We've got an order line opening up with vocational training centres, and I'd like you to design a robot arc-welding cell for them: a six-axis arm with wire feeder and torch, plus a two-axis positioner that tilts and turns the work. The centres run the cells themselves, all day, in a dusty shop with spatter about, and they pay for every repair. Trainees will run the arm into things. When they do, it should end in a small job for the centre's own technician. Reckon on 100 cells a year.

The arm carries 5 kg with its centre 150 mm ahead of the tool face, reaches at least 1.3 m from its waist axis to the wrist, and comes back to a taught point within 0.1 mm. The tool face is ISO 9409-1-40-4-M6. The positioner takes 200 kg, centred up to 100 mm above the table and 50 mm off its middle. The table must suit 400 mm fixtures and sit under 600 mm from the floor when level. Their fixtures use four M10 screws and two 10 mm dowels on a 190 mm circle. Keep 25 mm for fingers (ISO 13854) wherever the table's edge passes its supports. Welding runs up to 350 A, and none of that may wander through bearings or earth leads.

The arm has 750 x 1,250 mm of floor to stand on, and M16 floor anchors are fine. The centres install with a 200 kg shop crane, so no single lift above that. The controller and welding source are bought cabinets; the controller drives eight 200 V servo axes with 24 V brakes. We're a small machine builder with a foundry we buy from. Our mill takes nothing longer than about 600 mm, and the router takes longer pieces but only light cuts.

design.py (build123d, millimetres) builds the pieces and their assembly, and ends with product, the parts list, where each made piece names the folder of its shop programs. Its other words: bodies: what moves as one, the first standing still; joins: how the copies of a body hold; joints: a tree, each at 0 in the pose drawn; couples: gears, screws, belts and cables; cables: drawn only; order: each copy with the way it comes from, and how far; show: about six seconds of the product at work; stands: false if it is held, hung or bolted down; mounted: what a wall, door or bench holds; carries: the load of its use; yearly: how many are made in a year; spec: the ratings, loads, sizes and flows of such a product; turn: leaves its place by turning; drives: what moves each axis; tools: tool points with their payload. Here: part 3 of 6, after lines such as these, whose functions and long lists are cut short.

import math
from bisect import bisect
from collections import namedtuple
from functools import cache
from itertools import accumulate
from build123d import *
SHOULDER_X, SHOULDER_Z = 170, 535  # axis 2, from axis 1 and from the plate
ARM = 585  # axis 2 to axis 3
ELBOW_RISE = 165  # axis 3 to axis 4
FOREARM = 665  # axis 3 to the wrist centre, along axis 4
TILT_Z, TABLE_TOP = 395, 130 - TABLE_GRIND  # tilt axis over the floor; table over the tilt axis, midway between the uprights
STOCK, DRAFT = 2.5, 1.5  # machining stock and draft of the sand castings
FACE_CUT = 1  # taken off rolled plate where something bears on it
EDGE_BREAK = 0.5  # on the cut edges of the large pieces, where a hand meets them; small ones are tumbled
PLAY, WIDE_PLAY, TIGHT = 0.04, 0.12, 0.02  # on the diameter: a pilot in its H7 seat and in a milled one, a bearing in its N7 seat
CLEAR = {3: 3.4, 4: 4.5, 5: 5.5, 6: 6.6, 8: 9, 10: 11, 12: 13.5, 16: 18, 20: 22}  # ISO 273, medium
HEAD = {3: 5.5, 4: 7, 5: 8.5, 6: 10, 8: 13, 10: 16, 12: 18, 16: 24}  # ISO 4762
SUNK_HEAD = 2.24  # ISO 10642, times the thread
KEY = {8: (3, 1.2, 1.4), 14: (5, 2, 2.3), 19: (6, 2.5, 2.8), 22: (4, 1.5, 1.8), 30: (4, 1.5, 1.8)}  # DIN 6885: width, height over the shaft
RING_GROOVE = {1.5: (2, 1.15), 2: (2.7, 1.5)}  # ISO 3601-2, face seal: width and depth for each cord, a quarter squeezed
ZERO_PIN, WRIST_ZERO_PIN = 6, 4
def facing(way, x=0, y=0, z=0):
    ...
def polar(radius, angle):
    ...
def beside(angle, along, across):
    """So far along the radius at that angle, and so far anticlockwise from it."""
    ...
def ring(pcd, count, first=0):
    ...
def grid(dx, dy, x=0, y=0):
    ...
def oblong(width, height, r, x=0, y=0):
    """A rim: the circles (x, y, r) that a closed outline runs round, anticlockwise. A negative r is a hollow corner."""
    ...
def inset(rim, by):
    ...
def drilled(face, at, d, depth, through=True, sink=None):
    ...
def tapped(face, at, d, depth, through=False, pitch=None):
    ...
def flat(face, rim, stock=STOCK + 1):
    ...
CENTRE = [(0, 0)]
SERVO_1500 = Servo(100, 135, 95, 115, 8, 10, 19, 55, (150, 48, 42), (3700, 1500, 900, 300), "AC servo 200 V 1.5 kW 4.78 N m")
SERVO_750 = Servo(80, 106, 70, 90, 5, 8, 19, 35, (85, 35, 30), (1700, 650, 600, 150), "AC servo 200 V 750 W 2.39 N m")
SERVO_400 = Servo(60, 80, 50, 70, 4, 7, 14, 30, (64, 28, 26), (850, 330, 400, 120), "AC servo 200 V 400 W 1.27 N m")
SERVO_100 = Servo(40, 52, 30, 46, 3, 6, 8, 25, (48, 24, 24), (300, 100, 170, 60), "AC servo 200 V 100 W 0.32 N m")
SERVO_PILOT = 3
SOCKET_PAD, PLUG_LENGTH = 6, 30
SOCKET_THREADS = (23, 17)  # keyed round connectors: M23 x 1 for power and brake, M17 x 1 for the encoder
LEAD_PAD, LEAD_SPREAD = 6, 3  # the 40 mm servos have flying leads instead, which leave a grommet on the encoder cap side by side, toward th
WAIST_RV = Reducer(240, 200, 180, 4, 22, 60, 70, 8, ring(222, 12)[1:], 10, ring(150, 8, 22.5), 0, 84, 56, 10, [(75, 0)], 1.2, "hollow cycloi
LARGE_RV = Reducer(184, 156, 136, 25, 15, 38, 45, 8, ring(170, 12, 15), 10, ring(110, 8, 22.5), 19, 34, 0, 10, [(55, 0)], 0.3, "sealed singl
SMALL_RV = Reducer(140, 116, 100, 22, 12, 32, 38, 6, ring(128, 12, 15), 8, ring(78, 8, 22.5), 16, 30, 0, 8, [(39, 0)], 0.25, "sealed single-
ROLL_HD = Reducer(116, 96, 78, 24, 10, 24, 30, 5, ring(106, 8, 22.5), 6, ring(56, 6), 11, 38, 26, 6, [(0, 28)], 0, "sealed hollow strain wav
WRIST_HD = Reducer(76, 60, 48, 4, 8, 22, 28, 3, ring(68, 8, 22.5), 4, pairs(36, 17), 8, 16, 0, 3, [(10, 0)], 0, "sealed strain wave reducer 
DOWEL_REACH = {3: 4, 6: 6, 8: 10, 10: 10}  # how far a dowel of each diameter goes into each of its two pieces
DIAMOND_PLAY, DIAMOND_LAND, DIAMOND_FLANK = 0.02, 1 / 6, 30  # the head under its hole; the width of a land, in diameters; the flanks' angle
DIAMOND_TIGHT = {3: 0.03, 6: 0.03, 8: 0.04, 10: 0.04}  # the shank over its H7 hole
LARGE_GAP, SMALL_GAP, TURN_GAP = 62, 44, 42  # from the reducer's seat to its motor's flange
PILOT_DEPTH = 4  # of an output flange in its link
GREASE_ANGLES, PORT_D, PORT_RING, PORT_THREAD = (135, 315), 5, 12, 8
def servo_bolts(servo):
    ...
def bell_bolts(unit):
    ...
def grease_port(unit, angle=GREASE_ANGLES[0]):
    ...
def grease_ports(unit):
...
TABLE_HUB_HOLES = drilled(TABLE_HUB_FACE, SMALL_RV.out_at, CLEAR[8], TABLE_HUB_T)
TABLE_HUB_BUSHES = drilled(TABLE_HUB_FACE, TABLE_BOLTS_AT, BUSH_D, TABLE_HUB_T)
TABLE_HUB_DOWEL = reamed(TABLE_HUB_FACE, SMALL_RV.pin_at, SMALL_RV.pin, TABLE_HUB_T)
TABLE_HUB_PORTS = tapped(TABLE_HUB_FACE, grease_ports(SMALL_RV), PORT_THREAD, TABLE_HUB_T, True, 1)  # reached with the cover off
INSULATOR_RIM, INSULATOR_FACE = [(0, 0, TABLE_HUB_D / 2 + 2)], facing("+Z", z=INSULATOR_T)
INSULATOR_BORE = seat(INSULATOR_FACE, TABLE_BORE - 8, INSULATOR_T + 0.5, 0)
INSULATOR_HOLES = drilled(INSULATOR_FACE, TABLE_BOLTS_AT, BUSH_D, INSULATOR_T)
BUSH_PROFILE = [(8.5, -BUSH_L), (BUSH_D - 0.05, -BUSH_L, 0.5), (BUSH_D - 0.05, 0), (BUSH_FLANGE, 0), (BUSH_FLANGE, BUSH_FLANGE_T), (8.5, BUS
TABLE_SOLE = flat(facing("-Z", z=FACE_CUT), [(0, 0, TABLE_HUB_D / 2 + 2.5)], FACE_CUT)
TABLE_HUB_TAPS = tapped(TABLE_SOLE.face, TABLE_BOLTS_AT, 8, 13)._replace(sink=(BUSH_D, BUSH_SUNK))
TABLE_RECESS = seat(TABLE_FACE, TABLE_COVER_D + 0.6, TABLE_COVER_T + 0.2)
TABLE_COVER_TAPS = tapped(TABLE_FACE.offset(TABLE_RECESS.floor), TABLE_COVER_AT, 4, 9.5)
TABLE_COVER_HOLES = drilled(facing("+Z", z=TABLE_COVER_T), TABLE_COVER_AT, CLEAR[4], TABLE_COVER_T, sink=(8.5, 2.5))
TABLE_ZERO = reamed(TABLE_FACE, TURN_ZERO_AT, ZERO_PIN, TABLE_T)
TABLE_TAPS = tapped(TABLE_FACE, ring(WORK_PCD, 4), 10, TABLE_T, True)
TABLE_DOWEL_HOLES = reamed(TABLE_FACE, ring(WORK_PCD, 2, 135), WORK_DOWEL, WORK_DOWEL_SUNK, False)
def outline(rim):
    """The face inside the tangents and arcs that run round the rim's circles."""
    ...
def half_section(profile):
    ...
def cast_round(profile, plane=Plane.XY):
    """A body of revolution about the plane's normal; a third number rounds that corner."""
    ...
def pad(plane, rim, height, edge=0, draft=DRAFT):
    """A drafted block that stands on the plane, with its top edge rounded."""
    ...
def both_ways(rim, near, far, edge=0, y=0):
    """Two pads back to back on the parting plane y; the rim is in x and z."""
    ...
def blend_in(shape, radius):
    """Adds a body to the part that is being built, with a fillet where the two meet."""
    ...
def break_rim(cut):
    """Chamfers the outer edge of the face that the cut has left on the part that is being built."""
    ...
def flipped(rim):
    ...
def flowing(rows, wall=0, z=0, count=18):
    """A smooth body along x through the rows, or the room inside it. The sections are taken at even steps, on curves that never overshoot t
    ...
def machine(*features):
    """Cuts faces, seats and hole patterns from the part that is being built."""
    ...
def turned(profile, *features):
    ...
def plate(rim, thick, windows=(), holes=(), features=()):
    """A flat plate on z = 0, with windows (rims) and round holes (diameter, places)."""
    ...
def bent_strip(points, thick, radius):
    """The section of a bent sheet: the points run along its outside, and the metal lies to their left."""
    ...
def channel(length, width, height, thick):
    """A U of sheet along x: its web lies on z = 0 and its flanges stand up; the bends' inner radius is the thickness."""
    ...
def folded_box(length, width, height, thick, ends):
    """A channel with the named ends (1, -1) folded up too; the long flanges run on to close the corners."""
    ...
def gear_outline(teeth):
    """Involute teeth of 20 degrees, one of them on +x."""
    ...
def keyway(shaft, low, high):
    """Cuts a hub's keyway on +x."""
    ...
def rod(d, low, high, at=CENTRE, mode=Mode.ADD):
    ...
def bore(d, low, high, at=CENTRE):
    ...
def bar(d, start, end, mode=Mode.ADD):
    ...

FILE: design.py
def make_battery_board():
    return plate(oblong(BOARD_W, BOARD_H, 3), BOARD_T, holes=[(3.2, BOARD_HOLES_AT), (2.65, CELL_HOLDER_AT)])


def make_waist_pinion():
    with BuildPart() as pinion:
        revolve(half_section(PINION_PROFILE), Axis.Z)
        extrude(Pos(0, 0, -1) * gear_outline(PINION_TEETH), PINION_HUB + PINION_FACE + 2, dir=(0, 0, 1), mode=Mode.INTERSECT)
        keyway(SERVO_750.shaft, 0, PINION_HUB + PINION_FACE)
        machine(PINION_SET_TAP)
    return pinion.part


def make_waist_wheel():
    with BuildPart() as wheel:
        revolve(half_section(WHEEL_PROFILE), Axis.Z)
        extrude(Pos(0, 0, -1) * gear_outline(WHEEL_TEETH), WHEEL_FACE + 2, dir=(0, 0, 1), mode=Mode.INTERSECT)
        machine(WHEEL_HOLES)
    return wheel.part


def make_cable_tube():
    return turned(TUBE_PROFILE, TUBE_HOLES)


# ================================================================ turret
SHOULDER_AXIS = facing("+Y", SHOULDER_X, 0, SHOULDER_Z)


@cache
def turret_skin():
    near, wall = SHOULDER_SEAT - STOCK, SHOULDER_SEAT + LARGE_GAP
    with BuildPart() as hood:
        add(pad(facing("-Y"), HOOD_RIM, HOOD_Y, 9))
        split(bisect_by=EXIT_FACE, keep=Keep.BOTTOM)
        fillet(hood.faces().sort_by(Axis(EXIT_FACE.origin, EXIT_FACE.z_dir))[-1].edges(), 5)
    with BuildPart() as skin:
        add(pad(facing("-Y"), WEB_NEAR, WEB_HALF, 11))
        add(pad(facing("+Y"), flipped(WEB_FAR), WEB_HALF, 11))
        blend_in(cast_round(SKIRT_OUTSIDE), 10)
        blend_in(cast_round([(0, near), (BARREL_D - 4, near), (BARREL_D, 0), (BARREL_D - 4, BARREL_FAR + 2, 7), (0, BARREL_FAR + 2)], SHOULDER_AXIS), 3)
        blend_in(both_ways(oblong(36, 40, 6, LIFT_LUG_X, LIFT_LUG_TOP - 20), 18, 18, 3), 4)
        blend_in(hood.part, 5)
        for lug in STOP_LUGS:
            blend_in(pad(facing("-Y"), lug, STOP_LUG_Y, 3, 1.2), 5)
        add(pad(facing("-Y", y=-100), oblong(*ZERO_BOSS, 4, WAIST_ZERO_AT[0], ZERO_BOSS_TOP + 1 - ZERO_BOSS[1] / 2), 62, 2, 1.1))
        add(pad(facing("+Y", 0, WEB_HALF - 4, PIN_WINDOW_Z - 21.5), oblong(82, 52, 4), STOP_RADIUS + 32 - WEB_HALF, 2, 1.1))
        add(pad(facing("-Y"), SLOPE_RIB, SLOPE_RIB_Y, 3))
        add(pad(facing("-Y", y=-30), HEEL_BOSS, 36, 5))
        add(pad(facing("+Y", HATCH_AT[0], 30, HATCH_AT[1]), oblong(HATCH_W + 6, HATCH_H + 5, 11), HATCH_Y + STOCK - 30))
        add(cast_round([(0, near), (LARGE_RV.pilot - 2 * STOCK + 1, near), (LARGE_RV.pilot - 2 * STOCK - 2, wall - 16, 5), (0, wall - 16)], SHOULDER_AXIS), mode=Mode.SUBTRACT)
        add(cast_round([(0, wall + STOCK), (160, wall + STOCK, 7), (170, BARREL_FAR + 3), (0, BARREL_FAR + 3)], SHOULDER_AXIS), mode=Mode.SUBTRACT)
    return skin.part


@cache
def turret_prints():
    return [cast_round([*SKIRT_INSIDE[:3], (354, SKIRT_Z + 2), (0, SKIRT_Z + 2)]), pad(facing("+Y", HATCH_AT[0], 40, HATCH_AT[1]), oblong(96, 52, 12), 48)]


@cache
def turret_core():
    with BuildPart() as hood_room:
        add(pad(facing("-Y", y=-30), HOOD_ROOM, HOOD_Y - TURRET_WALL - 30, 3))
        split(bisect_by=EXIT_FACE.offset(-12), keep=Keep.BOTTOM)
    with BuildPart() as core:
        add(both_ways(WEB_ROOM, WEB_HALF - TURRET_WALL, WEB_HALF - TURRET_WALL, 6))
        add(cast_round([(0, -70), (BARREL_D - 12, -70), (BARREL_D - 12, 70), (0, 70)], SHOULDER_AXIS), mode=Mode.SUBTRACT)
        add(hood_room.part)
        add(cast_round(SKIRT_INSIDE))
        add(turret_prints()[1])
        add(pad(facing("-Z", z=318), WAIST_LUG, 318 - WAIST_LUG_Z, 2, 1), mode=Mode.SUBTRACT)
    return core.part


def make_turret():
    with BuildPart() as turret:
        add(turret_skin())
        add(turret_core(), mode=Mode.SUBTRACT)
        machine(TURRET_SOLE, TURRET_PILOT, TURRET_SEAL_SEAT, TURRET_BORE, TURRET_FACE, TURRET_CASE_SEAT, TURRET_MOTOR_FACE, TURRET_MOTOR_PILOT,
                TURRET_HATCH_FACE, TURRET_STOP_SPOT, TURRET_FRONT_SPOT, TURRET_LIFT_FACE, TURRET_EXIT_SPOT, TURRET_EXIT, TURRET_WINDOW_FACE, TURRET_WINDOW)
        break_rim(TURRET_FACE)
        machine(TURRET_OUT_TAPS, TURRET_CASE_TAPS, TURRET_MOTOR_TAPS, TURRET_HATCH_TAPS, TURRET_STOP_TAP, TURRET_FRONT_TAP, TURRET_LIFT_TAP, TURRET_EXIT_TAPS)
        machine(TURRET_DOWEL_HOLE, TURRET_GREASE_WAY, TURRET_GREASE_TAP, TURRET_WAIST_ZERO, TURRET_SHOULDER_ZERO, TURRET_WINDOW_TAPS)
    return turret.part


HATCH_GLAND_TAP = tapped(facing("+Z", z=HATCH_T), [HATCH_GLAND_AT], SPLIT_THREAD, HATCH_T, True, 1.5)


def make_turret_hatch():
    return plate(oblong(HATCH_W, HATCH_H, 8), HATCH_T, holes=[(CLEAR[5], HATCH_BOLTS_AT)], features=[HATCH_GLAND_TAP])


def make_harness_plate():
    return plate(HARNESS_PLATE_RIM, HARNESS_PLATE_T, holes=HARNESS_PLATE_HOLES)


def make_pin_window():
    return plate(PIN_WINDOW_RIM, PIN_WINDOW_T, holes=[(CLEAR[4], PIN_WINDOW_BOLTS_AT)])


# ================================================================ lower arm
def arm_slice(y, shoulder, waist, elbow):
    """Two hubs, and the hollow blends that lead from them into the straight waist."""
    low, high = 140 - waist, 120 - waist
    rim = [(0, 0, shoulder), (140, 132, -low), (120, ARM - 88, -high), (0, ARM, elbow), (-120, ARM - 88, -high), (-140, 132, -low)]
    return facing("-Y", y=y) * outline(rim)


@cache
def lower_arm_skin():
    _, shoulder, waist, elbow = ARM_SLICES[0]
    with BuildPart() as skin:
        loft([arm_slice(*row) for row in ARM_SLICES])
        loft([arm_slice(*ARM_SLICES[0]), arm_slice(ARM_INNER - 5, shoulder - 0.5, waist - 0.5, elbow - 0.5), arm_slice(ARM_INNER, shoulder - 5, waist - 5, elbow - 5)], ruled=True)
        for z, outer, inner, rim, floor in ((0, 2 * shoulder - 5, LARGE_RV.flange + 5, SHOULDER_SEAT - 4, SHOULDER_OUT + PILOT_DEPTH + 1),
                                            (ARM, 2 * elbow - 5, SMALL_RV.flange + 5, ELBOW_SEAT - 4, ELBOW_OUT + PILOT_DEPTH)):
            add(cast_round([(0, ARM_PARTING + 2), (outer, ARM_PARTING + 2), (outer - 2, rim, 2), (0, rim)], facing("+Y", z=z)))
            if z:
                add(pad(facing("+Y", y=ARM_INNER - 3, z=z), ELBOW_LUG, ELBOW_LUG_TOP - ARM_INNER + 3, 1.5))
                add(cast_round([(0, rim), (outer - 5, rim), (outer - 4, ELBOW_LUG_TOP + 1), (0, ELBOW_LUG_TOP + 1)], facing("+Y", z=z)), mode=Mode.SUBTRACT)
            add(cast_round([(0, floor), (inner - 2, floor, 3), (inner, rim + 1), (0, rim + 1)], facing("+Y", z=z)), mode=Mode.SUBTRACT)
        add(pad(facing("+Y", y=ARM_OUTER - 1), flipped(ELBOW_RECESS), HUB_FLOOR - STOCK - ARM_OUTER + 1, 2), mode=Mode.SUBTRACT)
    return skin.part


@cache
def lower_arm_prints():
    return [pad(facing("-Y", y=ARM_OUTER + 3), inset(scoop, -2), 28) for scoop in (SHOULDER_SCOOP, ELBOW_SCOOP)]


@cache
def lower_arm_core():
    with BuildPart() as core:
        with BuildSketch(Plane.XY.offset(TUNNEL[0])):
            with Locations((0, (ARM_INNER + ARM_OUTER) / 2)):
                RectangleRounded(2 * (ARM_SLICES[2][2] - ARM_WALL), ARM_INNER - ARM_OUTER - 2 * ARM_WALL, 13)
        extrude(amount=TUNNEL[1] - TUNNEL[0])
        for scoop, core_print in zip((SHOULDER_SCOOP, ELBOW_SCOOP), lower_arm_prints()):
            add(pad(facing("+Y", y=ARM_OUTER + 3), flipped(inset(scoop, -2)), HUB_FLOOR - STOCK - ARM_OUTER - 3))
            add(core_print)
    return core.part

def make_lower_arm():
    with BuildPart() as arm:
        add(lower_arm_skin())
        add(lower_arm_core(), mode=Mode.SUBTRACT)
        machine(ARM_SHOULDER_PILOT, ARM_ELBOW_PILOT, ARM_SHOULDER_FLOOR, ARM_ELBOW_FLOOR, *ARM_BUMPER_SEATS)
        machine(ARM_SHOULDER_HOLES, ARM_ELBOW_HOLES, ARM_SHOULDER_PORT, ARM_ELBOW_PORT, ARM_CLAMP_HOLES, ARM_SHOULDER_TAPS, ARM_ELBOW_TAPS)
        machine(*ARM_DOWELS, ARM_SHOULDER_ZERO, ARM_ELBOW_ZERO, ARM_HOLDER_TAPS, *ARM_OUTLET_WAYS, *ARM_OUTLETS, *ARM_BUMPER_TAPS)
    return arm.part


def make_shoulder_cover():
    return plate([(0, 0, SHOULDER_COVER_D / 2)], HUB_COVER_T, holes=[(CLEAR[4], SHOULDER_COVER_AT), (CLEAR[10], grease_port(LARGE_RV))])


def make_elbow_cover():
    return plate([(0, 0, ELBOW_COVER_D / 2)], HUB_COVER_T, holes=[(CLEAR[4], ELBOW_COVER_AT), (CLEAR[10], grease_port(SMALL_RV))])


# ================================================================ elbow housing and axis 4
ROLL_AXIS = facing("+X", z=ELBOW_RISE)


@cache
def elbow_housing_skin():
    near, wall = ELBOW_SEAT - STOCK, ELBOW_SEAT + SMALL_GAP
    with BuildPart() as skin:
        add(flowing(HOUSING_ROWS, z=ELBOW_RISE))
        add(cast_round([(0, 168), (NOSE_D - 14, 168), (NOSE_D, 184, 8), (NOSE_D, NOSE_END + 1.5), (0, NOSE_END + 6.5)], ROLL_AXIS))
        blend_in(both_ways(NECK_RIM, NECK_NEAR, NECK_FAR, 9), 5)
        blend_in(pad(facing("-Y", y=-20), SIDE_PAD, -SIDE_PAD_Y - 20, 10), 5)
        blend_in(pad(facing("+Y", MOTOR_GLAND_AT[0], 50, MOTOR_GLAND_AT[1]), [(0, 0, 24)], 27 + STOCK), 3)
        blend_in(pad(facing("+Y", LEAD_CLAMP_X, 60, ELBOW_RISE), [(0, 0, 17)], LEAD_CLAMP_Y + STOCK - 60), 2)
        add(cast_round([(0, near), (152, near), (154, -40), (0, -40)], facing("+Y")))
        add(pad(facing("-Y", y=4 - NECK_NEAR), ELBOW_STOP, 4 - NECK_NEAR - SIDE_PAD_Y, 1.5))
        for x in TRAY_PADS_X:
            add(both_ways(oblong(28, 36, 4, x, TRAY_Z + STOCK - 18), 36, 36, 2))
        add(cast_round([(0, near), (SMALL_RV.pilot - 2 * STOCK + 1, near), (SMALL_RV.pilot - 2 * STOCK - 2, wall - 14, 4), (0, wall - 14)], facing("+Y")), mode=Mode.SUBTRACT)
    return skin.part


def elbow_motor_core():
    floor = ELBOW_SEAT + SMALL_GAP + STOCK
    return cast_round([(0, floor), (120, floor, 4), (126, NECK_FAR + 1), (124, NECK_FAR + 30), (0, NECK_FAR + 30)], facing("+Y"))


@cache
def elbow_housing_prints():
    rear = 2 * (HOUSING_ROWS[0][1] - HOUSING_WALL) - 1
    return [cast_round([(0, HOUSING_REAR - 36), (rear, HOUSING_REAR - 30), (rear, HOUSING_REAR - STOCK), (0, HOUSING_REAR - STOCK)], ROLL_AXIS),
            cast_round([(0, ROLL_SEAT + STOCK), (ROLL_HD.flange - 1, ROLL_SEAT + STOCK), (ROLL_HD.flange - 1, NOSE_END + 30), (0, NOSE_END + 36)], ROLL_AXIS)]


@cache
def elbow_housing_core():
    with BuildPart() as core:
        add(flowing(HOUSING_ROWS[:-1], HOUSING_WALL, ELBOW_RISE))
        add(both_ways(NECK_ROOM, NECK_NEAR - 8, NECK_FAR - 8, 5))
        add(pad(facing("-Y", y=-25), inset(SIDE_PAD, 8), -SIDE_PAD_Y - 25 - SIDE_PAD_WALL, 5))
        for x in TRAY_PADS_X[:1]:
            add(both_ways(oblong(24, 30, 6, x, TRAY_Z - 6), 34, 34, 3), mode=Mode.SUBTRACT)
        add(pad(facing("+Y", y=-NECK_NEAR + 4), flipped(inset(ELBOW_STOP, -3)), 16, 4), mode=Mode.SUBTRACT)
        for at in ROLL_PLATE_BOLTS_AT:
            add(pad(facing("+X", HOUSING_REAR - 5, 0, ELBOW_RISE), [(*at, 7), (at[0] * 1.2, at[1] * 1.2, 10)], 30, 4), mode=Mode.SUBTRACT)
        rear, front = SLEEVE_WEB
        split(bisect_by=facing("+X", rear), keep=Keep.BOTTOM)
        add(cast_round([(0, rear), (SLEEVE_D + 6, rear), (SLEEVE_D - 2 * STOCK, rear + 4), (SLEEVE_D - 2 * STOCK, front), (ROLL_HD.pilot - 2 * STOCK, front),
                        (ROLL_HD.pilot - 2 * STOCK, ROLL_SEAT + 5), (0, ROLL_SEAT + 5)], ROLL_AXIS))
        add(elbow_housing_prints())
    return core.part


def make_elbow_housing():
    with BuildPart() as housing:
        add(elbow_housing_skin())
        add([elbow_housing_core(), elbow_motor_core()], mode=Mode.SUBTRACT)
        machine(HOUSING_FACE, HOUSING_CASE_SEAT, *HOUSING_STOP_FLANKS, HOUSING_CONDUIT_SPOT, HOUSING_GLAND_SPOT, HOUSING_MOTOR_FACE, HOUSING_MOTOR_PILOT, HOUSING_LEAD_FACE,
                HOUSING_CLAMP_FACE, HOUSING_NOSE_FACE, HOUSING_NOSE_BORE, HOUSING_ROLL_SEAT, HOUSING_REAR_FACE, HOUSING_REGISTER, *HOUSING_PADS)
        machine(HOUSING_CONDUIT_HOLE, HOUSING_SLEEVE_SEAT, HOUSING_SLIDE_ROOM)
        machine(HOUSING_CASE_TAPS, HOUSING_SUMP_TAP, HOUSING_CONDUIT_TAPS, HOUSING_GLAND_TAP, HOUSING_MOTOR_TAPS, HOUSING_LEAD_TAP, HOUSING_ROLL_TAPS, HOUSING_REAR_TAPS, *HOUSING_PAD_TAPS)
        machine(HOUSING_CLAMP_TAP, HOUSING_ELBOW_ZERO, HOUSING_ROLL_ZERO)
    return housing.part


def make_roll_plate():
    return turned(ROLL_PLATE_PROFILE, ROLL_PLATE_HOLES, ROLL_PLATE_TAPS, ROLL_PLATE_EARTH_TAP, ROLL_PLATE_WINDOW, ROLL_PLATE_JUNCTION_TAPS, ROLL_PLATE_LEADS, ROLL_PLATE_PULLEY_SLOT,
                  *ROLL_PLATE_SLOTS)


def make_roll_slide():
    return plate(SLIDE_RIM, SLIDE_T, holes=[SLIDE_PILOT], features=[SLIDE_MOTOR_HOLES, SLIDE_TAPS])


def make_shaft_sleeve():
    return sleeve(SLEEVE_D - 2 * SLEEVE_WALL, SLEEVE_D, SLEEVE_L)


@cache
def rear_cover_core():
    with BuildPart() as room:
        add(cast_round(REAR_COVER_INSIDE))
        for x, y in REAR_COVER_AT:
            add(pad(facing("-Z", z=REAR_COVER_H), [(x, y, 11.5), (x * 1.3, y, 14)], REAR_COVER_H + STOCK), mode=Mode.SUBTRACT)
    return room.part


def make_rear_cover():
    with BuildPart() as cover:
        add(cast_round(REAR_COVER_OUTSIDE))
        add(rear_cover_core(), mode=Mode.SUBTRACT)
        machine(REAR_COVER_FACE, *REAR_COVER_NOTCHES, REAR_COVER_HOLES)
    return cover.part


def make_roll_shaft():
    return turned(SHAFT_PROFILE, SHAFT_KEYWAY, SHAFT_FLAT)


def make_guard_tube():
    return turned(GUARD_PROFILE)


def make_roll_flange():
    return turned(ROLL_FLANGE_PROFILE, ROLL_FLANGE_HOLES, ROLL_FLANGE_TAPS, *ROLL_FLANGE_DOWELS, ROLL_FLANGE_ZERO)


def pulley_d(teeth):
    return round(teeth * BELT_PITCH / math.pi - 1.14, 1)


def pulley_profile(teeth, shaft, hub=None):
    """The blank; its teeth are milled all round."""
    d = pulley_d(teeth)
    back = [(shaft, -hub[1], 0.3), (hub[0], -hub[1], 0.3), (hub[0], 0)] if hub else [(shaft, 0, 0.3)]
    return [*back, (d + 4, 0, 0.3), (d + 4, PULLEY_FLANGE), (d + 0.2, PULLEY_FLANGE), (d + 0.2, PULLEY_W, 0.4), (shaft, PULLEY_W, 0.3)]


def pulley_rim(teeth):
    """Tip, floor and tip of each groove; the first groove lies on +x."""
    tip, floor = pulley_d(teeth) / 2 - GROOVE_TIP, pulley_d(teeth) / 2 - GROOVE_DEPTH + GROOVE_R
    half = GROOVE_FLANK + math.degrees(math.asin((GROOVE_R + GROOVE_TIP - floor * math.sin(math.radians(GROOVE_FLANK))) / tip))
    return [(*polar(radius, 360 * k / teeth + angle), r) for k in range(teeth) for radius, angle, r in ((tip, -half, GROOVE_TIP), (floor, 0, -GROOVE_R), (tip, half, GROOVE_TIP))]


def pulley_set_tap(teeth, shaft, hub=None):
    """In the hub, opposite the keyway; without a hub, in a groove, over the key."""
    if hub:
        return tapped(facing("-X", -hub[0] / 2, 0, -hub[1] / 2), CENTRE, hub[2], (hub[0] - shaft) / 2, True)
    return tapped(facing("+X", pulley_d(teeth) / 2, 0, PULLEY_W / 2), CENTRE, 3, (pulley_d(teeth) - shaft) / 2, True)


def pulley(teeth, shaft, hub=None):
    with BuildPart() as wheel:
        revolve(half_section(pulley_profile(teeth, shaft, hub)), Axis.Z)
        with BuildSketch(Plane.XY.offset(PULLEY_FLANGE)):
            Circle(pulley_d(teeth))
            add(outline(pulley_rim(teeth)), mode=Mode.SUBTRACT)
        extrude(amount=PULLEY_W, mode=Mode.SUBTRACT)
        if shaft == SERVO_100.shaft:
            keyway(shaft, -PULLEY_W, PULLEY_W)
        machine(pulley_set_tap(teeth, shaft, hub))
    return wheel.part


def make_motor_pulley():
    return pulley(MOTOR_TEETH, SERVO_100.shaft, MOTOR_HUB)


def make_roll_pulley():
    return pulley(ROLL_TEETH, ROLL_BEARING[0], ROLL_HUB)


def make_bend_pulley():
    return pulley(BEND_TEETH, SERVO_100.shaft)


# ================================================================ forearm and wrist
@cache
def forearm_skin():
    front = FOREARM_ROOT + FOREARM_FLANGE_T
    with BuildPart() as skin:
        add(both_ways(CHEEK_RIM, CHEEK_FACE + STOCK, CHEEK_FACE + STOCK))
        add(flowing(FOREARM_ROWS, count=10))
        add(cast_round([(0, FOREARM_ROOT - 6.5), (NOSE_D, FOREARM_ROOT - 1.5), (NOSE_D, front + 1.5), (109, front + 3), (96, front + 10), (0, front + 10)], facing("+X")))
    return skin.part


@cache
def forearm_prints():
    tube = cast_round([(0, FOREARM_ROOT - 40), (FOREARM_SPIGOT - 2 * STOCK, FOREARM_ROOT - 36), (FOREARM_SPIGOT - 2 * STOCK, FOREARM_ROOT + 18), (87, FOREARM_ROOT + 34), (87, 395), (0, 395)], facing("+X"))
    return [tube, pad(facing("-Y", y=-30), FOREARM_WINDOW, 50), pad(facing("+Y", y=30), FOREARM_WINDOW, 50)]


@cache
def forearm_cores():
    with BuildPart() as room:
        add(both_ways(FOREARM_ROOM, CHEEK_FACE - 9, CHEEK_FACE - 9, 8))
        add(forearm_prints())
    return [room.part, both_ways(FORK_RIM, FORK_HALF, FORK_HALF, 2)]


def make_forearm():
    front = FOREARM_ROOT + FOREARM_FLANGE_T
    with BuildPart() as forearm:
        add(forearm_skin())
        add(forearm_cores(), mode=Mode.SUBTRACT)
        with BuildSketch(facing("+X", front)):
            Circle(NOSE_D)
            Circle(FOREARM_BACKFACE[0], mode=Mode.SUBTRACT)
        extrude(amount=FOREARM_BACKFACE[1], mode=Mode.SUBTRACT)
        machine(FOREARM_REAR_FACE, FOREARM_REGISTER, *FOREARM_SIDES, FOREARM_BEARING_SEAT, FOREARM_BEARING_BORE, FOREARM_BEND_SEAT)
        for cut in (FOREARM_REAR_FACE, *FOREARM_SIDES):
            break_rim(cut)
        machine(FOREARM_FLANGE_HOLES, *FOREARM_SIDE_TAPS, FOREARM_BEND_TAPS, FOREARM_MOTOR_TAPS, FOREARM_DOWEL_HOLE, FOREARM_ROLL_ZERO, FOREARM_BEND_ZERO, FOREARM_CLAMP_TAP)
        machine(*FOREARM_BUMPER_SPOTS, *FOREARM_BUMPER_TAPS)
    return forearm.part


@cache
def side_cover_skin():
    with BuildPart() as skin:
        loft([Pos(0, 0, z) * outline([(CHEEK_RIM[0][0] + back, 0, half), (FOREARM, 0, half)]) for z, half, back in SIDE_COVER_SLICES])
    return skin.part


@cache
def side_cover_core():
    with BuildPart() as room:
        add(pad(facing("+Z", z=-STOCK), [(CHEEK_RIM[0][0] + 3, 0, 48), (FOREARM, 0, 48)], SIDE_COVER_H - SIDE_COVER_WALL + STOCK, 11, 2))
        for x, y in SIDE_BOLTS_AT:
            add(pad(facing("-Z", z=SIDE_COVER_H), [(x, -y, 7.5), (x, -y * 1.3, 10)], SIDE_COVER_H + STOCK), mode=Mode.SUBTRACT)
    return room.part


def make_side_cover():
    with BuildPart() as cover:
        add(side_cover_skin())
        add(side_cover_core(), mode=Mode.SUBTRACT)
        machine(SIDE_COVER_FACE, SIDE_COVER_HOLES)
    return cover.part


MOTOR_PLATE_RIM = oblong(MOTOR_PLATE_W, MOTOR_PLATE_H, 5)
MOTOR_PLATE_SLOTS = [[(x + side * MOTOR_PLATE_SLIDE / 2, y, CLEAR[4] / 2) for side in (-1, 1)] for x, y in MOTOR_PLATE_BOLTS_AT]
MOTOR_PLATE_HOLES = drilled(facing("+Z", z=MOTOR_PLATE_T), servo_bolts(SERVO_100), CLEAR[3], MOTOR_PLATE_T)


def make_motor_plate():
    return plate(MOTOR_PLATE_RIM, MOTOR_PLATE_T, MOTOR_PLATE_SLOTS, [(SERVO_100.pilot + 0.3, CENTRE)], [MOTOR_PLATE_HOLES])


def make_wrist_body():
    with BuildPart() as body:
        extrude(WRIST_NEAR * outline(WRIST_RIM), 2 * WRIST_HALF, dir=(0, 1, 0))
        machine(WRIST_POCKET, WRIST_TRUNNION_SEAT, WRIST_OUT_SEAT, WRIST_TRUNNION_TAPS, WRIST_OUT_HOLES, WRIST_NOSE_TAPS, WRIST_DOWEL_HOLES, WRIST_OUT_DOWEL, WRIST_BEND_ZERO)
    return body.part


def make_wrist_trunnion():
    return turned(TRUNNION_PROFILE, TRUNNION_HOLES, TRUNNION_DRUM_TAPS)


def make_lead_drum():
    """The clamp stands on +x, in a gap of the wall that lets the leads out from the plug. The heads of the trunnion's screws lie in the floor."""
    outside = 2 * LOOP_R - LEAD_D
    inside, lip = outside - 2 * DRUM_WALL, DRUM_H - DRUM_WALL
    with BuildPart() as drum:
        revolve(half_section([(WRIST_SOCKET_THREAD + 0.4, 0), (DRUM_FLANGE, 0, 0.5), (DRUM_FLANGE, DRUM_FLOOR, 0.5), (outside, DRUM_FLOOR), (outside, lip), (DRUM_FLANGE, lip, 0.5),
                              (DRUM_FLANGE, DRUM_H, 0.5), (inside, DRUM_H, 0.5), (inside, DRUM_FLOOR), (WRIST_SOCKET_THREAD + 0.4, DRUM_FLOOR)]), Axis.Z)
        with BuildSketch(Plane.XY.offset(DRUM_FLOOR)):
            Polygon((0, 0), polar(DRUM_FLANGE, -DRUM_GAP), (DRUM_FLANGE, LOOP_CLAMP[1] / 2 + 0.3), (0, LOOP_CLAMP[1] / 2 + 0.3), align=None)
        extrude(amount=DRUM_H, mode=Mode.SUBTRACT)
        bore(HEAD[3] + 1, 0, DRUM_FLOOR + 1, [beside(-DRUM_ANGLE, *at) for at in TRUNNION_BOLTS_AT])
        bore(CLEAR[3], 0, DRUM_FLOOR, ring(2 * LOOP_SCREW_R, 2))
    return drum.part

def make_wrist_adapter():
    return turned(ADAPTER_PROFILE, ADAPTER_HOLES, ADAPTER_MOTOR_HOLES, ADAPTER_DOWEL_HOLES)


def make_nose_cap():
    return turned(NOSE_CAP_PROFILE, *NOSE_CAP_NOTCHES, NOSE_CAP_HOLES, NOSE_CAP_ZERO)


def make_tool_flange():
    return turned(TOOL_PROFILE, TOOL_HOLES, TOOL_TAPS, TOOL_PIN_HOLE, TOOL_DOWEL_HOLE, TOOL_ZERO)


def make_torch_bracket():
    with BuildPart() as bracket:
        extrude(facing("-Y") * outline(BRACKET_RIM), BRACKET_HALF, both=True)
        machine(BRACKET_SEAT, BRACKET_HOLES, BRACKET_BORE, BRACKET_CLAMP_HOLE, BRACKET_CLAMP_TAP)
        with Locations((CLAMP_X + CLAMP_L / 2, 0, TORCH_Z + 20)):
            Box(2 * CLAMP_L, CLAMP_SLIT, 40, mode=Mode.SUBTRACT)
        width, _, depth = KEY[TORCH_SHANK]
        with Locations((CLAMP_X + CLAMP_L / 2, 0, TORCH_Z)):  # the keyway that clocks the torch
            Box(CLAMP_L + 2, TORCH_SHANK / 2 + depth, width + 0.02, align=(Align.CENTER, Align.MIN, Align.CENTER), mode=Mode.SUBTRACT)
    return bracket.part


# ================================================================ feeder box
TRAY_HOLES_AT = [(x - FEEDER_X, side * TRAY_BOLT_Y) for x in TRAY_PADS_X for side in (-1, 1)]
TRAY_FEEDER_TAPS = tapped(facing("+Z", z=TRAY_T), FEEDER_BOLTS_AT, 4, TRAY_T, True)
TRAY_GLAND_TAP = tapped(TRAY_FEEDER_TAPS.face, [TRAY_LEAD_AT], 16, TRAY_T, True, 1.5)
TRAY_HOOD_TAPS = [tapped(facing(way, 0, side * TRAY_W / 2, HOOD_SCREW_Z), [(x, 0) for x in HOOD_SCREWS_X], 4, TRAY_T, True) for way, side in (("-Y", -1), ("+Y", 1))]


def make_feeder_tray():
    with BuildPart() as tray:
        add(channel(TRAY_L, TRAY_W, TRAY_H, TRAY_T))
        bore(CLEAR[6], 0, TRAY_T, TRAY_HOLES_AT)
        machine(TRAY_FEEDER_TAPS, TRAY_GLAND_TAP, *TRAY_HOOD_TAPS)
    return tray.part


def make_feeder_hood():
    """Drawn as it lies on the brake, open side up. The slots drop over the feeder's four connections."""
    with BuildPart() as hood:
        add(folded_box(HOOD_L, HOOD_W, HOOD_H, HOOD_T, (1, -1)))
        rim = hood.edges().group_by(Axis.Z)[-1].filter_by(lambda edge: edge.length > 2 * HOOD_T)
        chamfer([edge for way in (Axis.X, Axis.Y) for edge in (rim.sort_by(way)[0], rim.sort_by(way)[-1])], EDGE_BREAK)
        for wall, width in ((facing("+X", HOOD_L / 2, -WIRE_Y), TORCH_SLOT), *[(facing("-Y", x, -HOOD_W / 2), slot) for x, slot in SIDE_SLOTS]):
            extrude(wall * outline([(0, HOOD_H - WIRE_Z, width / 2), (0, HOOD_H + 1, width / 2)]), 2 * HOOD_T, both=True, mode=Mode.SUBTRACT)
        for x in HOOD_SCREWS_X:
            bar(CLEAR[4], (x, -HOOD_W, HOOD_H - HOOD_SCREW_Z), (x, HOOD_W, HOOD_H - HOOD_SCREW_Z), Mode.SUBTRACT)
    return hood.part


# ================================================================ positioner
def make_bed():
    return channel(2 * SPAN, 2 * FRAME_HALF, BED_TOP - FRAME_LOW, BED_T)


BAND_POINTS = [(FRAME_HALF, FRAME_LOW), (FRAME_HALF, BED_TOP), BAND_END]


def make_upright_band():
    with BuildPart() as band:
        extrude(bent_strip(BAND_POINTS, BAND_T, BAND_T), UPRIGHT_W, dir=(0, 0, 1))
        outside = band.faces().filter_by(GeomType.CYLINDER).sort_by(SortBy.AREA)[-1]
        chamfer(outside.edges().filter_by(GeomType.CIRCLE), EDGE_BREAK)  # runs on along both legs
    return band.part


def make_round_crown():
    with BuildPart() as crown:
        with BuildSketch(Plane.XZ):
            with Locations((CROWN_R - BAND_T, 0)):
                Rectangle(BAND_T, UPRIGHT_W, align=Align.MIN)
        revolve(axis=Axis.Z, revolution_arc=180 - 2 * SLOPE)
    return crown.part


def make_square_crown():
    return channel(UPRIGHT_W - CROWN_SETBACK, 2 * BAND_END[0], CAP_TOP - BAND_END[1], BAND_T)


def cheek_rim(square):
    """The inside of the bands and the crown."""
    lean = math.radians(SLOPE)
    half, knee = FRAME_HALF - BAND_T, BED_TOP - 2 * BAND_T * math.tan(lean / 2)
    top = BAND_END[0] - BAND_T
    waist = BAND_END[1] - BAND_T * math.tan(lean / 2)
    crown = [(top, waist, 0), (top - BAND_T, CAP_TOP - 2 * BAND_T, BAND_T), (BAND_T - top, CAP_TOP - 2 * BAND_T, BAND_T), (-top, waist, 0)] if square else [(0, TILT_Z, CROWN_R - BAND_T)]
    return [(half, FRAME_LOW, 0), (half - BAND_T, knee, BAND_T), *crown, (BAND_T - half, knee, BAND_T), (-half, FRAME_LOW, 0)]


def make_drive_cheek():
    return plate(cheek_rim(True), INNER_T, features=[DRIVE_CHEEK_FACE, DRIVE_CHEEK_SEAT, DRIVE_CHEEK_TAPS, DRIVE_CHEEK_ZERO, CHEEK_DUCT_TAP, CHEEK_CLAMP_HOLES])


def make_idler_cheek():
    return plate(cheek_rim(False), INNER_T, holes=[(CHEEK_OPENING, [(0, TILT_Z)])], features=[IDLER_CHEEK_TAPS, CHEEK_DUCT_TAP])


def make_drive_wall():
    return plate(cheek_rim(True), OUTER_T, [DRIVE_DUCT, oblong(134, 140, 40, 0, TILT_Z - 4)], [(2 * ZERO_PIN, [(TILT_ZERO_Y, TILT_Z + TILT_ZERO_Z)])])


IDLER_WINDOW = [(x, y + POSITIONER_PANEL_Z, r) for x, y, r in PANEL_WINDOW]
IDLER_WALL_TAPS = tapped(facing("+Z", 0, POSITIONER_PANEL_Z, OUTER_T), PANEL_BOLTS_AT, 5, OUTER_T, True)
IDLER_COVER_TAPS = tapped(facing("+Z", 0, TILT_Z, OUTER_T), IDLER_COVER_AT, 5, OUTER_T, True)


def make_idler_wall():
    return plate(cheek_rim(False), OUTER_T, [IDLER_WINDOW], [(WALL_OPENING, [(0, TILT_Z)])], [IDLER_WALL_TAPS, IDLER_COVER_TAPS])


def make_idler_cover():
    return plate([(0, 0, IDLER_COVER_D / 2)], COVER_T, holes=[(CLEAR[5], IDLER_COVER_AT)])


def make_frame_pad():
    return plate(oblong(UPRIGHT_W, PAD_L, 3, 0, PAD_L / 2), PAD_T, holes=[(PAD_HOLE[0], [(0, PAD_HOLE[1])])])


GUSSET_SECTION = [(0, 0), (GUSSET, 0), (GUSSET, 1.5), (1.5, GUSSET), (0, GUSSET)]
GUSSET_L = 2 * (FRAME_HALF - 2 * BED_T)


def make_gusset():
    with BuildPart() as gusset:
        with BuildSketch():
            Polygon(*GUSSET_SECTION, align=None)
        extrude(amount=GUSSET_L / 2, both=True)
    return gusset.part


COVER_H = COVER_TOP - COVER_LOW
COVER_BRACKET_L, COVER_BRACKET_W = COVER_L - 3, COVER_H - 2 * COVER_T - 0.4
COVER_BRACKET_TAPS = [tapped(facing(way, 0, side * COVER_BRACKET_W / 2, COVER_HALF - COVER_SCREW_Y), [(x + 1.5, 0) for x in COVER_SCREWS_X], 5, COVER_BRACKET_T, True)
                      for way, side in (("-Y", -1), ("+Y", 1))]


def make_cover_bracket():
    with BuildPart() as bracket:
        add(channel(COVER_BRACKET_L, COVER_BRACKET_W, COVER_BRACKET_H, COVER_BRACKET_T))
        machine(*COVER_BRACKET_TAPS)
    return bracket.part


def make_drive_cover():
    with BuildPart() as cover:
        add(folded_box(COVER_L, COVER_H, 2 * COVER_HALF, COVER_T, (1,)))
        for x in COVER_SCREWS_X:
            bar(CLEAR[5], (x, -COVER_H, COVER_HALF + COVER_SCREW_Y), (x, COVER_H, COVER_HALF + COVER_SCREW_Y), Mode.SUBTRACT)
    return cover.part


def make_idler_housing():
    return turned(IDLER_PROFILE, IDLER_HOLES)


def make_idler_retainer():
    return plate([(0, 0, IDLER_D / 2)], RETAINER_T, holes=[(IDLER_BORE, CENTRE), (CLEAR[8], IDLER_BOLTS_AT)])


def make_idler_pin():
    return turned(PIN_PROFILE, PIN_HOLES)


def make_tilt_hub():
    return turned(HUB_PROFILE, HUB_HOLES, HUB_TAPS, HUB_DOWEL_HOLE, HUB_PORT_WAYS, *HUB_RIM_WAYS, *HUB_PORTS)


def bell_profile(unit, servo, gap):
    """Between a reducer's rear face (z = 0) and its motor's flange; a lip centres it on the reducer."""
    length = gap - unit.back
    return [(unit.pilot - 1, 0, 0.5), (unit.pilot - 1, length, 0.5), (servo.pilot, length, 0.5), (servo.pilot, -2), (unit.out - PLAY, -2, 0.5), (unit.out - PLAY, 0)]


def bell_holes(unit, servo, gap):
    face = facing("+Z", z=gap - unit.back)
    return [drilled(face, bell_bolts(unit), CLEAR[4], gap - unit.back), tapped(face, servo_bolts(servo), servo.bolt, 2 * servo.bolt)]


def make_tilt_bell():
    return turned(bell_profile(LARGE_RV, SERVO_1500, LARGE_GAP), *bell_holes(LARGE_RV, SERVO_1500, LARGE_GAP))


def make_turn_bell():
    return turned(bell_profile(SMALL_RV, SERVO_400, TURN_GAP), *bell_holes(SMALL_RV, SERVO_400, TURN_GAP))


CRADLE_L, CRADLE_MID = CRADLE_RIGHT - CRADLE_LEFT, (CRADLE_RIGHT + CRADLE_LEFT) / 2
DECK_RIM = oblong(CRADLE_L - 2 * END_T, 2 * CRADLE_HALF, 0, CRADLE_MID)
END_RIM = oblong(2 * CRADLE_HALF, CRADLE_TOP - CRADLE_LOW, 0, 0, (CRADLE_TOP + CRADLE_LOW) / 2)
END_FACE = flat(END_PLANE, END_RIM, FACE_CUT)
LID_BOLTS_AT = grid(CRADLE_L - END_T, 2 * LID_BOLT_Y)


def make_cradle_deck():
    return plate(DECK_RIM, CRADLE_T, holes=[DECK_LEAD_HOLES], features=[DECK_FACE, DECK_SEAT, DECK_TAPS, DECK_HOLDER_TAPS, DECK_ZERO])


def make_cradle_drive_end():
    return plate(END_RIM, END_T, features=[DRIVE_END_BORE, DRIVE_END_HOLES, DRIVE_END_DOWEL, DRIVE_END_ZERO, END_LID_TAPS])


def make_cradle_idler_end():
    return plate(END_RIM, END_T, features=[IDLER_END_SEAT, IDLER_END_TAPS, END_LID_TAPS])


def make_cradle_side():
    return plate(oblong(CRADLE_L - 2 * END_T, CRADLE_DECK - CRADLE_LOW, 0), CRADLE_SIDE_T)


def make_cradle_lid():
    return plate(oblong(CRADLE_L, 2 * CRADLE_HALF, 3), CRADLE_LID_T, holes=[(CLEAR[5], LID_BOLTS_AT)])


def make_shoe_holder():
    return plate(SHOE_HOLDER_RIM, SHOE_HOLDER_H, features=[*SHOE_POCKETS, SHOE_LEAD_HOLES, SHOE_HOLDER_HOLES])


def make_shoe_spring():
    return sleeve(SPRING_D - 2 * SPRING_WIRE, SPRING_D, SPRING_FITTED)


def make_table_hub():
    return turned(TABLE_HUB_PROFILE, TABLE_HUB_HOLES, TABLE_HUB_BUSHES, TABLE_HUB_DOWEL, TABLE_HUB_PORTS)


def make_insulator():
    return plate(INSULATOR_RIM, INSULATOR_T, features=[INSULATOR_BORE, INSULATOR_HOLES])


def make_insulating_bush():
    return turned(BUSH_PROFILE)


def make_table():
    """Left bare, as the welding current passes through both its faces; the work face is ground, and the shoes' track is milled and kept dry."""
    with BuildPart() as table:
        with BuildSketch():
            Circle(TABLE_D / 2)
            Circle(TABLE_BORE / 2, mode=Mode.SUBTRACT)
        extrude(amount=TABLE_T)
        chamfer(table.edges().filter_by(GeomType.CIRCLE).group_by(SortBy.RADIUS)[-1], EDGE_BREAK)
        with BuildSketch():
            Circle(TRACK[1] / 2)
            Circle(TRACK[0] / 2, mode=Mode.SUBTRACT)
        extrude(amount=FACE_CUT, mode=Mode.SUBTRACT)
        machine(TABLE_SOLE, TABLE_HUB_TAPS, TABLE_RECESS, TABLE_COVER_TAPS, TABLE_TAPS, TABLE_ZERO, TABLE_DOWEL_HOLES)
    return table.part


def make_table_cover():
    return plate([(0, 0, TABLE_COVER_D / 2)], TABLE_COVER_T, features=[TABLE_COVER_HOLES])


# ================================================================ bought parts
def sleeve(inner, outer, length, low=0):
    with BuildPart() as part:
        rod(outer, low, low + length)
        bore(inner, low, low + length)
    return part.part


def hex_socket(across, low, high):
    with BuildSketch(Plane.XY.offset(low)) as socket:
        RegularPolygon(across / 2, 6, major_radius=False)
    extrude(socket.sketch, high - low, mode=Mode.SUBTRACT)


@cache
def screw(standard, d, length):
    """ISO 4762 cap screw, ISO 7380 button head, ISO 10642 countersunk head or ISO 4026 set screw."""
    tip = [(0, -length), (d, -length, min(0.12 * d, 0.6))]
    with BuildPart() as part:
        if standard == "ISO4762":
            revolve(half_section([*tip, (d, 0), (HEAD[d], 0), (HEAD[d], d, 0.08 * d), (0, d)]), Axis.Z)
            hex_socket(0.8 * d, 0.45 * d, d)
        elif standard == "ISO7380":
            revolve(half_section([*tip, (d, 0), (1.9 * d, 0), (1.9 * d, 0.08 * d), (1.6 * d, 0.3 * d), (0.8 * d, 0.55 * d), (0, 0.55 * d)]), Axis.Z)
            hex_socket(0.6 * d, 0.2 * d, d)
        elif standard == "ISO10642":
            revolve(half_section([*tip, (d, (1 - SUNK_HEAD) * d / 2), (SUNK_HEAD * d, 0), (0, 0)]), Axis.Z)
            hex_socket(0.6 * d, -0.44 * d, 0)
        else:
            revolve(half_section([*tip, (d, 0), (0, 0)]), Axis.Z)
            hex_socket(0.5 * d, -0.4 * length, 0)
    return part.part


def nut(d, across, height):
    with BuildPart() as part:
        with BuildSketch():
            RegularPolygon(across / 2, 6, major_radius=False)
        extrude(amount=height)
        revolve(half_section([(d, 0), (across, 0), (1.2 * across, 0.06 * across), (1.2 * across, height - 0.06 * across), (across, height), (d, height)]), Axis.Z, mode=Mode.INTERSECT)
    return part.part


def o_ring(inner, cord):
    with BuildPart() as part:
        Torus((inner + cord) / 2, cord / 2)
    return part.part


def ring_groove(inner, low, cord=REDUCER_CORD, at=CENTRE):
    width, depth = RING_GROOVE[cord]
    add([Pos(x, y) * sleeve(inner, inner + 2 * width, depth, low) for x, y in at], mode=Mode.SUBTRACT)


def dowel(d, length):
    return turned([(0, 0), (d, 0, 0.1 * d), (d, length, 0.1 * d), (0, length)])


@cache
def diamond_pin(d):
    """The shank stands on z = 0 and the head hangs under it, with its lands on the y axis."""
    reach, land, head, shank = DOWEL_REACH[d], DIAMOND_LAND * d, d - DIAMOND_PLAY, d + DIAMOND_TIGHT[d]
    tip = math.sqrt(head ** 2 - land ** 2) / 2 + land / 2 / math.tan(math.radians(DIAMOND_FLANK))
    with BuildPart() as pin:
        revolve(half_section([(0, -reach), (head, -reach, 0.1 * d), (head, 0), (shank, 0), (shank, reach, 0.1 * d), (0, reach)]), Axis.Z)
        with BuildSketch():
            Circle(d)
            half = tip * math.tan(math.radians(DIAMOND_FLANK))
            Polygon((half, 0), (0, tip), (-half, 0), (0, -tip), align=None, mode=Mode.SUBTRACT)
        extrude(amount=-reach, mode=Mode.SUBTRACT)
    return pin.part


def bearing_ring(sizes, outer):
    """One ring of a ball bearing on z = 0; the inner one takes the balls' room with it."""
    d, outside, width = sizes
    part = d + 0.45 * (outside - d)
    groove = lambda gap: [(part + gap, 0), (part + gap, 0.3 * width - gap / 2), (part + 2 + gap, 0.3 * width - gap / 2), (part + 2 + gap, 0.7 * width + gap / 2), (part + gap, 0.7 * width + gap / 2), (part + gap, width)]
    return turned([*groove(0.08), (outside, width, 0.3), (outside, 0, 0.3)] if outer else [*groove(0), (d, width, 0.3), (d, 0, 0.3)])


def servo_section(servo, screws):
    with BuildSketch() as frame:
        Rectangle(servo.frame, servo.frame)
        Circle(servo.corner / 2, mode=Mode.INTERSECT)
        if screws and servo.frame > 40:
            with PolarLocations(servo.pcd / 2 + 20, 4, 45):
                SlotCenterToCenter(40, HEAD[servo.bolt] + 2, mode=Mode.SUBTRACT)
    return frame.sketch


def socket_heights(servo):
    """Where the power and brake socket, and the encoder socket, stand on +x."""
    stator, brake, encoder = servo.lengths
    return 16 - stator, -stator - brake - encoder / 2


def servo_socket(servo, k):
    side, z, thread = servo.frame / 2, socket_heights(servo)[k], SOCKET_THREADS[k]
    with Locations((side, 0, z)):
        Box(2 * SOCKET_PAD, thread + 4, thread + 4)
    bar(thread, (side, 0, z), (side + SOCKET_PAD + 10, 0, z))


def make_stator(servo):
    """Housing, windings and the two rotor bearings."""
    length = servo.lengths[0]
    with BuildPart() as stator:
        extrude(servo_section(servo, False), -servo.flange)
        extrude(servo_section(servo, True), -length)
        rod(servo.pilot - PLAY, 0, SERVO_PILOT)
        if servo.frame > 40:
            bore(CLEAR[servo.bolt], -servo.flange, 0, servo_bolts(servo))
            servo_socket(servo, 0)
        else:
            bore(servo.bolt, -8, 0, servo_bolts(servo))
        bore(servo.shaft + 0.08, -length, SERVO_PILOT)
        bore(0.5 * servo.frame + 0.6, 10 - length - 0.05, -12 + 0.05)
    return stator.part


def make_rotor(servo):
    stator, brake, encoder = servo.lengths
    width, height, _ = KEY[servo.shaft]
    with BuildPart() as rotor:
        rod(servo.shaft, -stator - brake - encoder / 2, servo.reach)
        rod(0.5 * servo.frame, 10 - stator, -12)
        rod(0.6 * servo.frame, -stator - 0.4 * brake, -stator - 0.25 * brake)  # brake disc
        rod(0.55 * servo.frame, -stator - brake - encoder / 2, -stator - brake - encoder / 2 + 1.5)  # code disc
        with Locations((0, 0, servo.reach - 1)):
            Box(servo.shaft / 2 + height, width, 0.6 * servo.reach, align=(Align.MIN, Align.CENTER, Align.MAX))
    return rotor.part


def make_brake(servo):
    stator, brake, _ = servo.lengths
    with BuildPart() as housing:
        extrude(Pos(0, 0, -stator) * servo_section(servo, True), -brake)
        bore(servo.shaft + 2, -stator - brake, -stator)
        bore(0.6 * servo.frame + 2, -stator - 0.4 * brake - 0.2, -stator - 0.25 * brake + 0.2)
    return housing.part


def make_encoder(servo):
    stator, brake, encoder = servo.lengths
    with BuildPart() as cap:
        extrude(Pos(0, 0, -stator - brake) * servo_section(servo, True), -encoder)
        if servo.frame > 40:
            servo_socket(servo, 1)
        else:
            with Locations((servo.frame / 2, 0, -stator - brake)):
                Box(2 * LEAD_PAD, 14, 12, align=(Align.CENTER, Align.CENTER, Align.MAX))
        bore(0.65 * servo.frame, -stator - brake - encoder + 4, -stator - brake)
    return cap.part


def make_motor_plug(thread):
    return turned([(thread, 0), (thread + 4, 0, 0.5), (thread + 4, 14), (thread + 1, 15), (thread + 1, 24), (12, PLUG_LENGTH), (0, PLUG_LENGTH), (0, 10), (thread, 10)])


def cycloid_levels(unit):
    """Rear flange, wheel pack and output flange along z."""
    return 3 - unit.back, 15 - unit.back, unit.face - unit.thread - 5 if unit.thread else unit.face - 25


def reducer_bearings(unit):
    """Bore, and the z at which each main bearing starts."""
    if unit in (ROLL_HD, WRIST_HD):
        return unit.out - 6, [unit.front - 7.5]
    return unit.out - 12, [cycloid_levels(unit)[0] + 3, unit.front - 13]


def make_reducer_case(unit):
    wave = unit in (ROLL_HD, WRIST_HD)
    with BuildPart() as case:
        revolve(half_section([(0, -unit.back), (unit.pilot - PLAY, -unit.back, 0.5), (unit.pilot - PLAY, 0), (unit.flange, 0, 0.5), (unit.flange, unit.thick, 0.5),
                              (unit.pilot - PLAY, unit.thick), (unit.pilot - PLAY, unit.front, 0.5), (0, unit.front)]), Axis.Z)
        bore(unit.out + 0.04, 3 - unit.back if wave else -unit.back, unit.front)
        if wave:
            bore(unit.hub + 0.08, -unit.back, 0)
        if unit is WAIST_RV:
            bore(unit.case_bolt, 0, unit.thick, unit.case_at)
            ring_groove(CASE_RING, 0)
        else:
            bore(CLEAR[unit.case_bolt], 0, unit.thick, unit.case_at)
        if unit in (LARGE_RV, SMALL_RV):
            bore(4, -unit.back, 13 - unit.back, bell_bolts(unit))
            bore(ZERO_PIN + 1, 0, unit.thick, [at for angle in (0, 90, 180, 270) for at in flange_hole(unit, angle)])
    return case.part


def make_main_bearing(unit):
    return sleeve(reducer_bearings(unit)[0] + 0.08, unit.out + 0.04, 6)


def make_output_seal(unit):
    return sleeve(unit.out - 5.8, unit.out + 0.04, 4)  # its lip is drawn into the carrier


def make_reducer_output(unit):
    """The carrier of a cycloidal reducer, or the flexspline of a strain wave reducer, with its output flange."""
    inner, starts = reducer_bearings(unit)
    with BuildPart() as output:
        if unit in (ROLL_HD, WRIST_HD):
            flange = unit.face - 14 if unit is WRIST_HD else unit.face - 18
            rod(unit.out - PLAY, flange, unit.face)
            add(sleeve(unit.out - 2.4, unit.out - 0.4, flange + unit.back - 3.2, 3.2 - unit.back))
            if unit.bore:
                bore(unit.bore, flange, unit.face)
        else:
            rear, low, high = cycloid_levels(unit)
            rod(unit.out - PLAY, rear, low)
            rod(unit.out - PLAY, high, unit.face)
            rod(unit.out_bolt + 6, low, high, unit.out_at)
            bore(unit.hub + 0.08, rear, unit.face - 6)
            add(sleeve(unit.out - 5, unit.out + 1, 4.2, unit.front - 5.1), mode=Mode.SUBTRACT)
            if unit.bore:
                bore(unit.bore, rear, unit.face)
                bore(CLEAR[unit.out_bolt], rear, unit.face, unit.out_at)
                bore(HEAD[unit.out_bolt] + 1, rear, rear + 10.5, unit.out_at)
                bore(GREASE_WAY, rear, unit.face, grease_port(unit, GREASE_OUT_ANGLE))
                ring_groove(CARRIER_RING, unit.face - RING_GROOVE[REDUCER_CORD][1])
            else:
                bore(PORT_D, high, unit.face, grease_ports(unit))
                ring_groove(PORT_RING, unit.face - RING_H, FLOOR_CORD, grease_ports(unit))
        for z in starts:
            add(sleeve(inner, unit.out + 1, 6.08, z - 0.04), mode=Mode.SUBTRACT)
        if unit.thread:
            bore(unit.out_bolt, unit.face - unit.thread, unit.face, unit.out_at)
        bore(unit.pin + 0.01, unit.face - DOWEL_REACH[unit.pin] - 1, unit.face, unit.pin_at)
    return output.part


WHEEL_GAP = 1

def make_cycloid_wheel(unit):
    """It is drawn in the middle of its orbit, without its lobes, its needle bearing and the ring of pins"""
    _, low, high = cycloid_levels(unit)
    room = 2 * unit.throw + 0.4
    with BuildPart() as wheel:
        rod(unit.out - room, 0, (high - low - WHEEL_GAP) / 2)
        bore(unit.hub + 6 + room, 0, high)
        bore(unit.out_bolt + 6 + room, 0, high, unit.out_at)
        if unit.bore:
            bore(GREASE_WAY + room, 0, high, grease_port(unit, GREASE_OUT_ANGLE))
        else:
            bore(PORT_D + room, 0, high, grease_ports(unit))
    return wheel.part


WHEEL_SEAT = WHEEL_Z + WHEEL_FACE - WHEEL_RECESS - WAIST_SEAT


def make_eccentric(unit, servo=None, gap=0):
    """The input shaft of a cycloidal reducer, with one eccentric for each wheel."""
    _, low, high = cycloid_levels(unit)
    start = SERVO_PILOT + 4 - gap if servo else WHEEL_SEAT
    with BuildPart() as shaft:
        rod(unit.hub - PLAY * (not servo), start, unit.face - 6.05)
        rod(unit.hub + 6, low + 0.05, (low + high) / 2, [(unit.throw, 0)])
        rod(unit.hub + 6, (low + high) / 2, high - 0.05, [(-unit.throw, 0)])
        if servo:
            bore(servo.shaft + 0.02, start, servo.reach - gap + 2)
            keyway(servo.shaft, start, servo.reach - gap + 2)
        else:
            bore(unit.bore, start, unit.face)
            bore(5, start, start + 12, WHEEL_HOLES.at)
    return shaft.part


def make_wave_generator(unit, stub=0):
    """With a keyed bore, or with a keyed stub shaft for a pulley."""
    shaft = ROLL_BEARING[0] if unit is ROLL_HD else SERVO_100.shaft
    low, high = -unit.back - 2 * (unit is ROLL_HD), (unit.face - 18 if unit is ROLL_HD else unit.face - 14) - 0.05
    with BuildPart() as generator:
        rod(unit.hub, low, high)
        rod(unit.out - 2.6, 3.05 - unit.back, 11 - unit.back)
        if stub:
            rod(shaft, low - stub, low)
            with Locations((0, 0, low - stub + 1)):
                Box(shaft / 2 + KEY[shaft][1], KEY[shaft][0], stub - 2, align=(Align.MIN, Align.CENTER, Align.MIN))
        else:
            bore(shaft + 0.02 * (unit is WRIST_HD), low, high)
            keyway(shaft, low, high)
    return generator.part


def make_shaft_key():
    return plate(inset(SHAFT_KEYWAY.rim, -0.01), 3)  # tight in its P9 seat
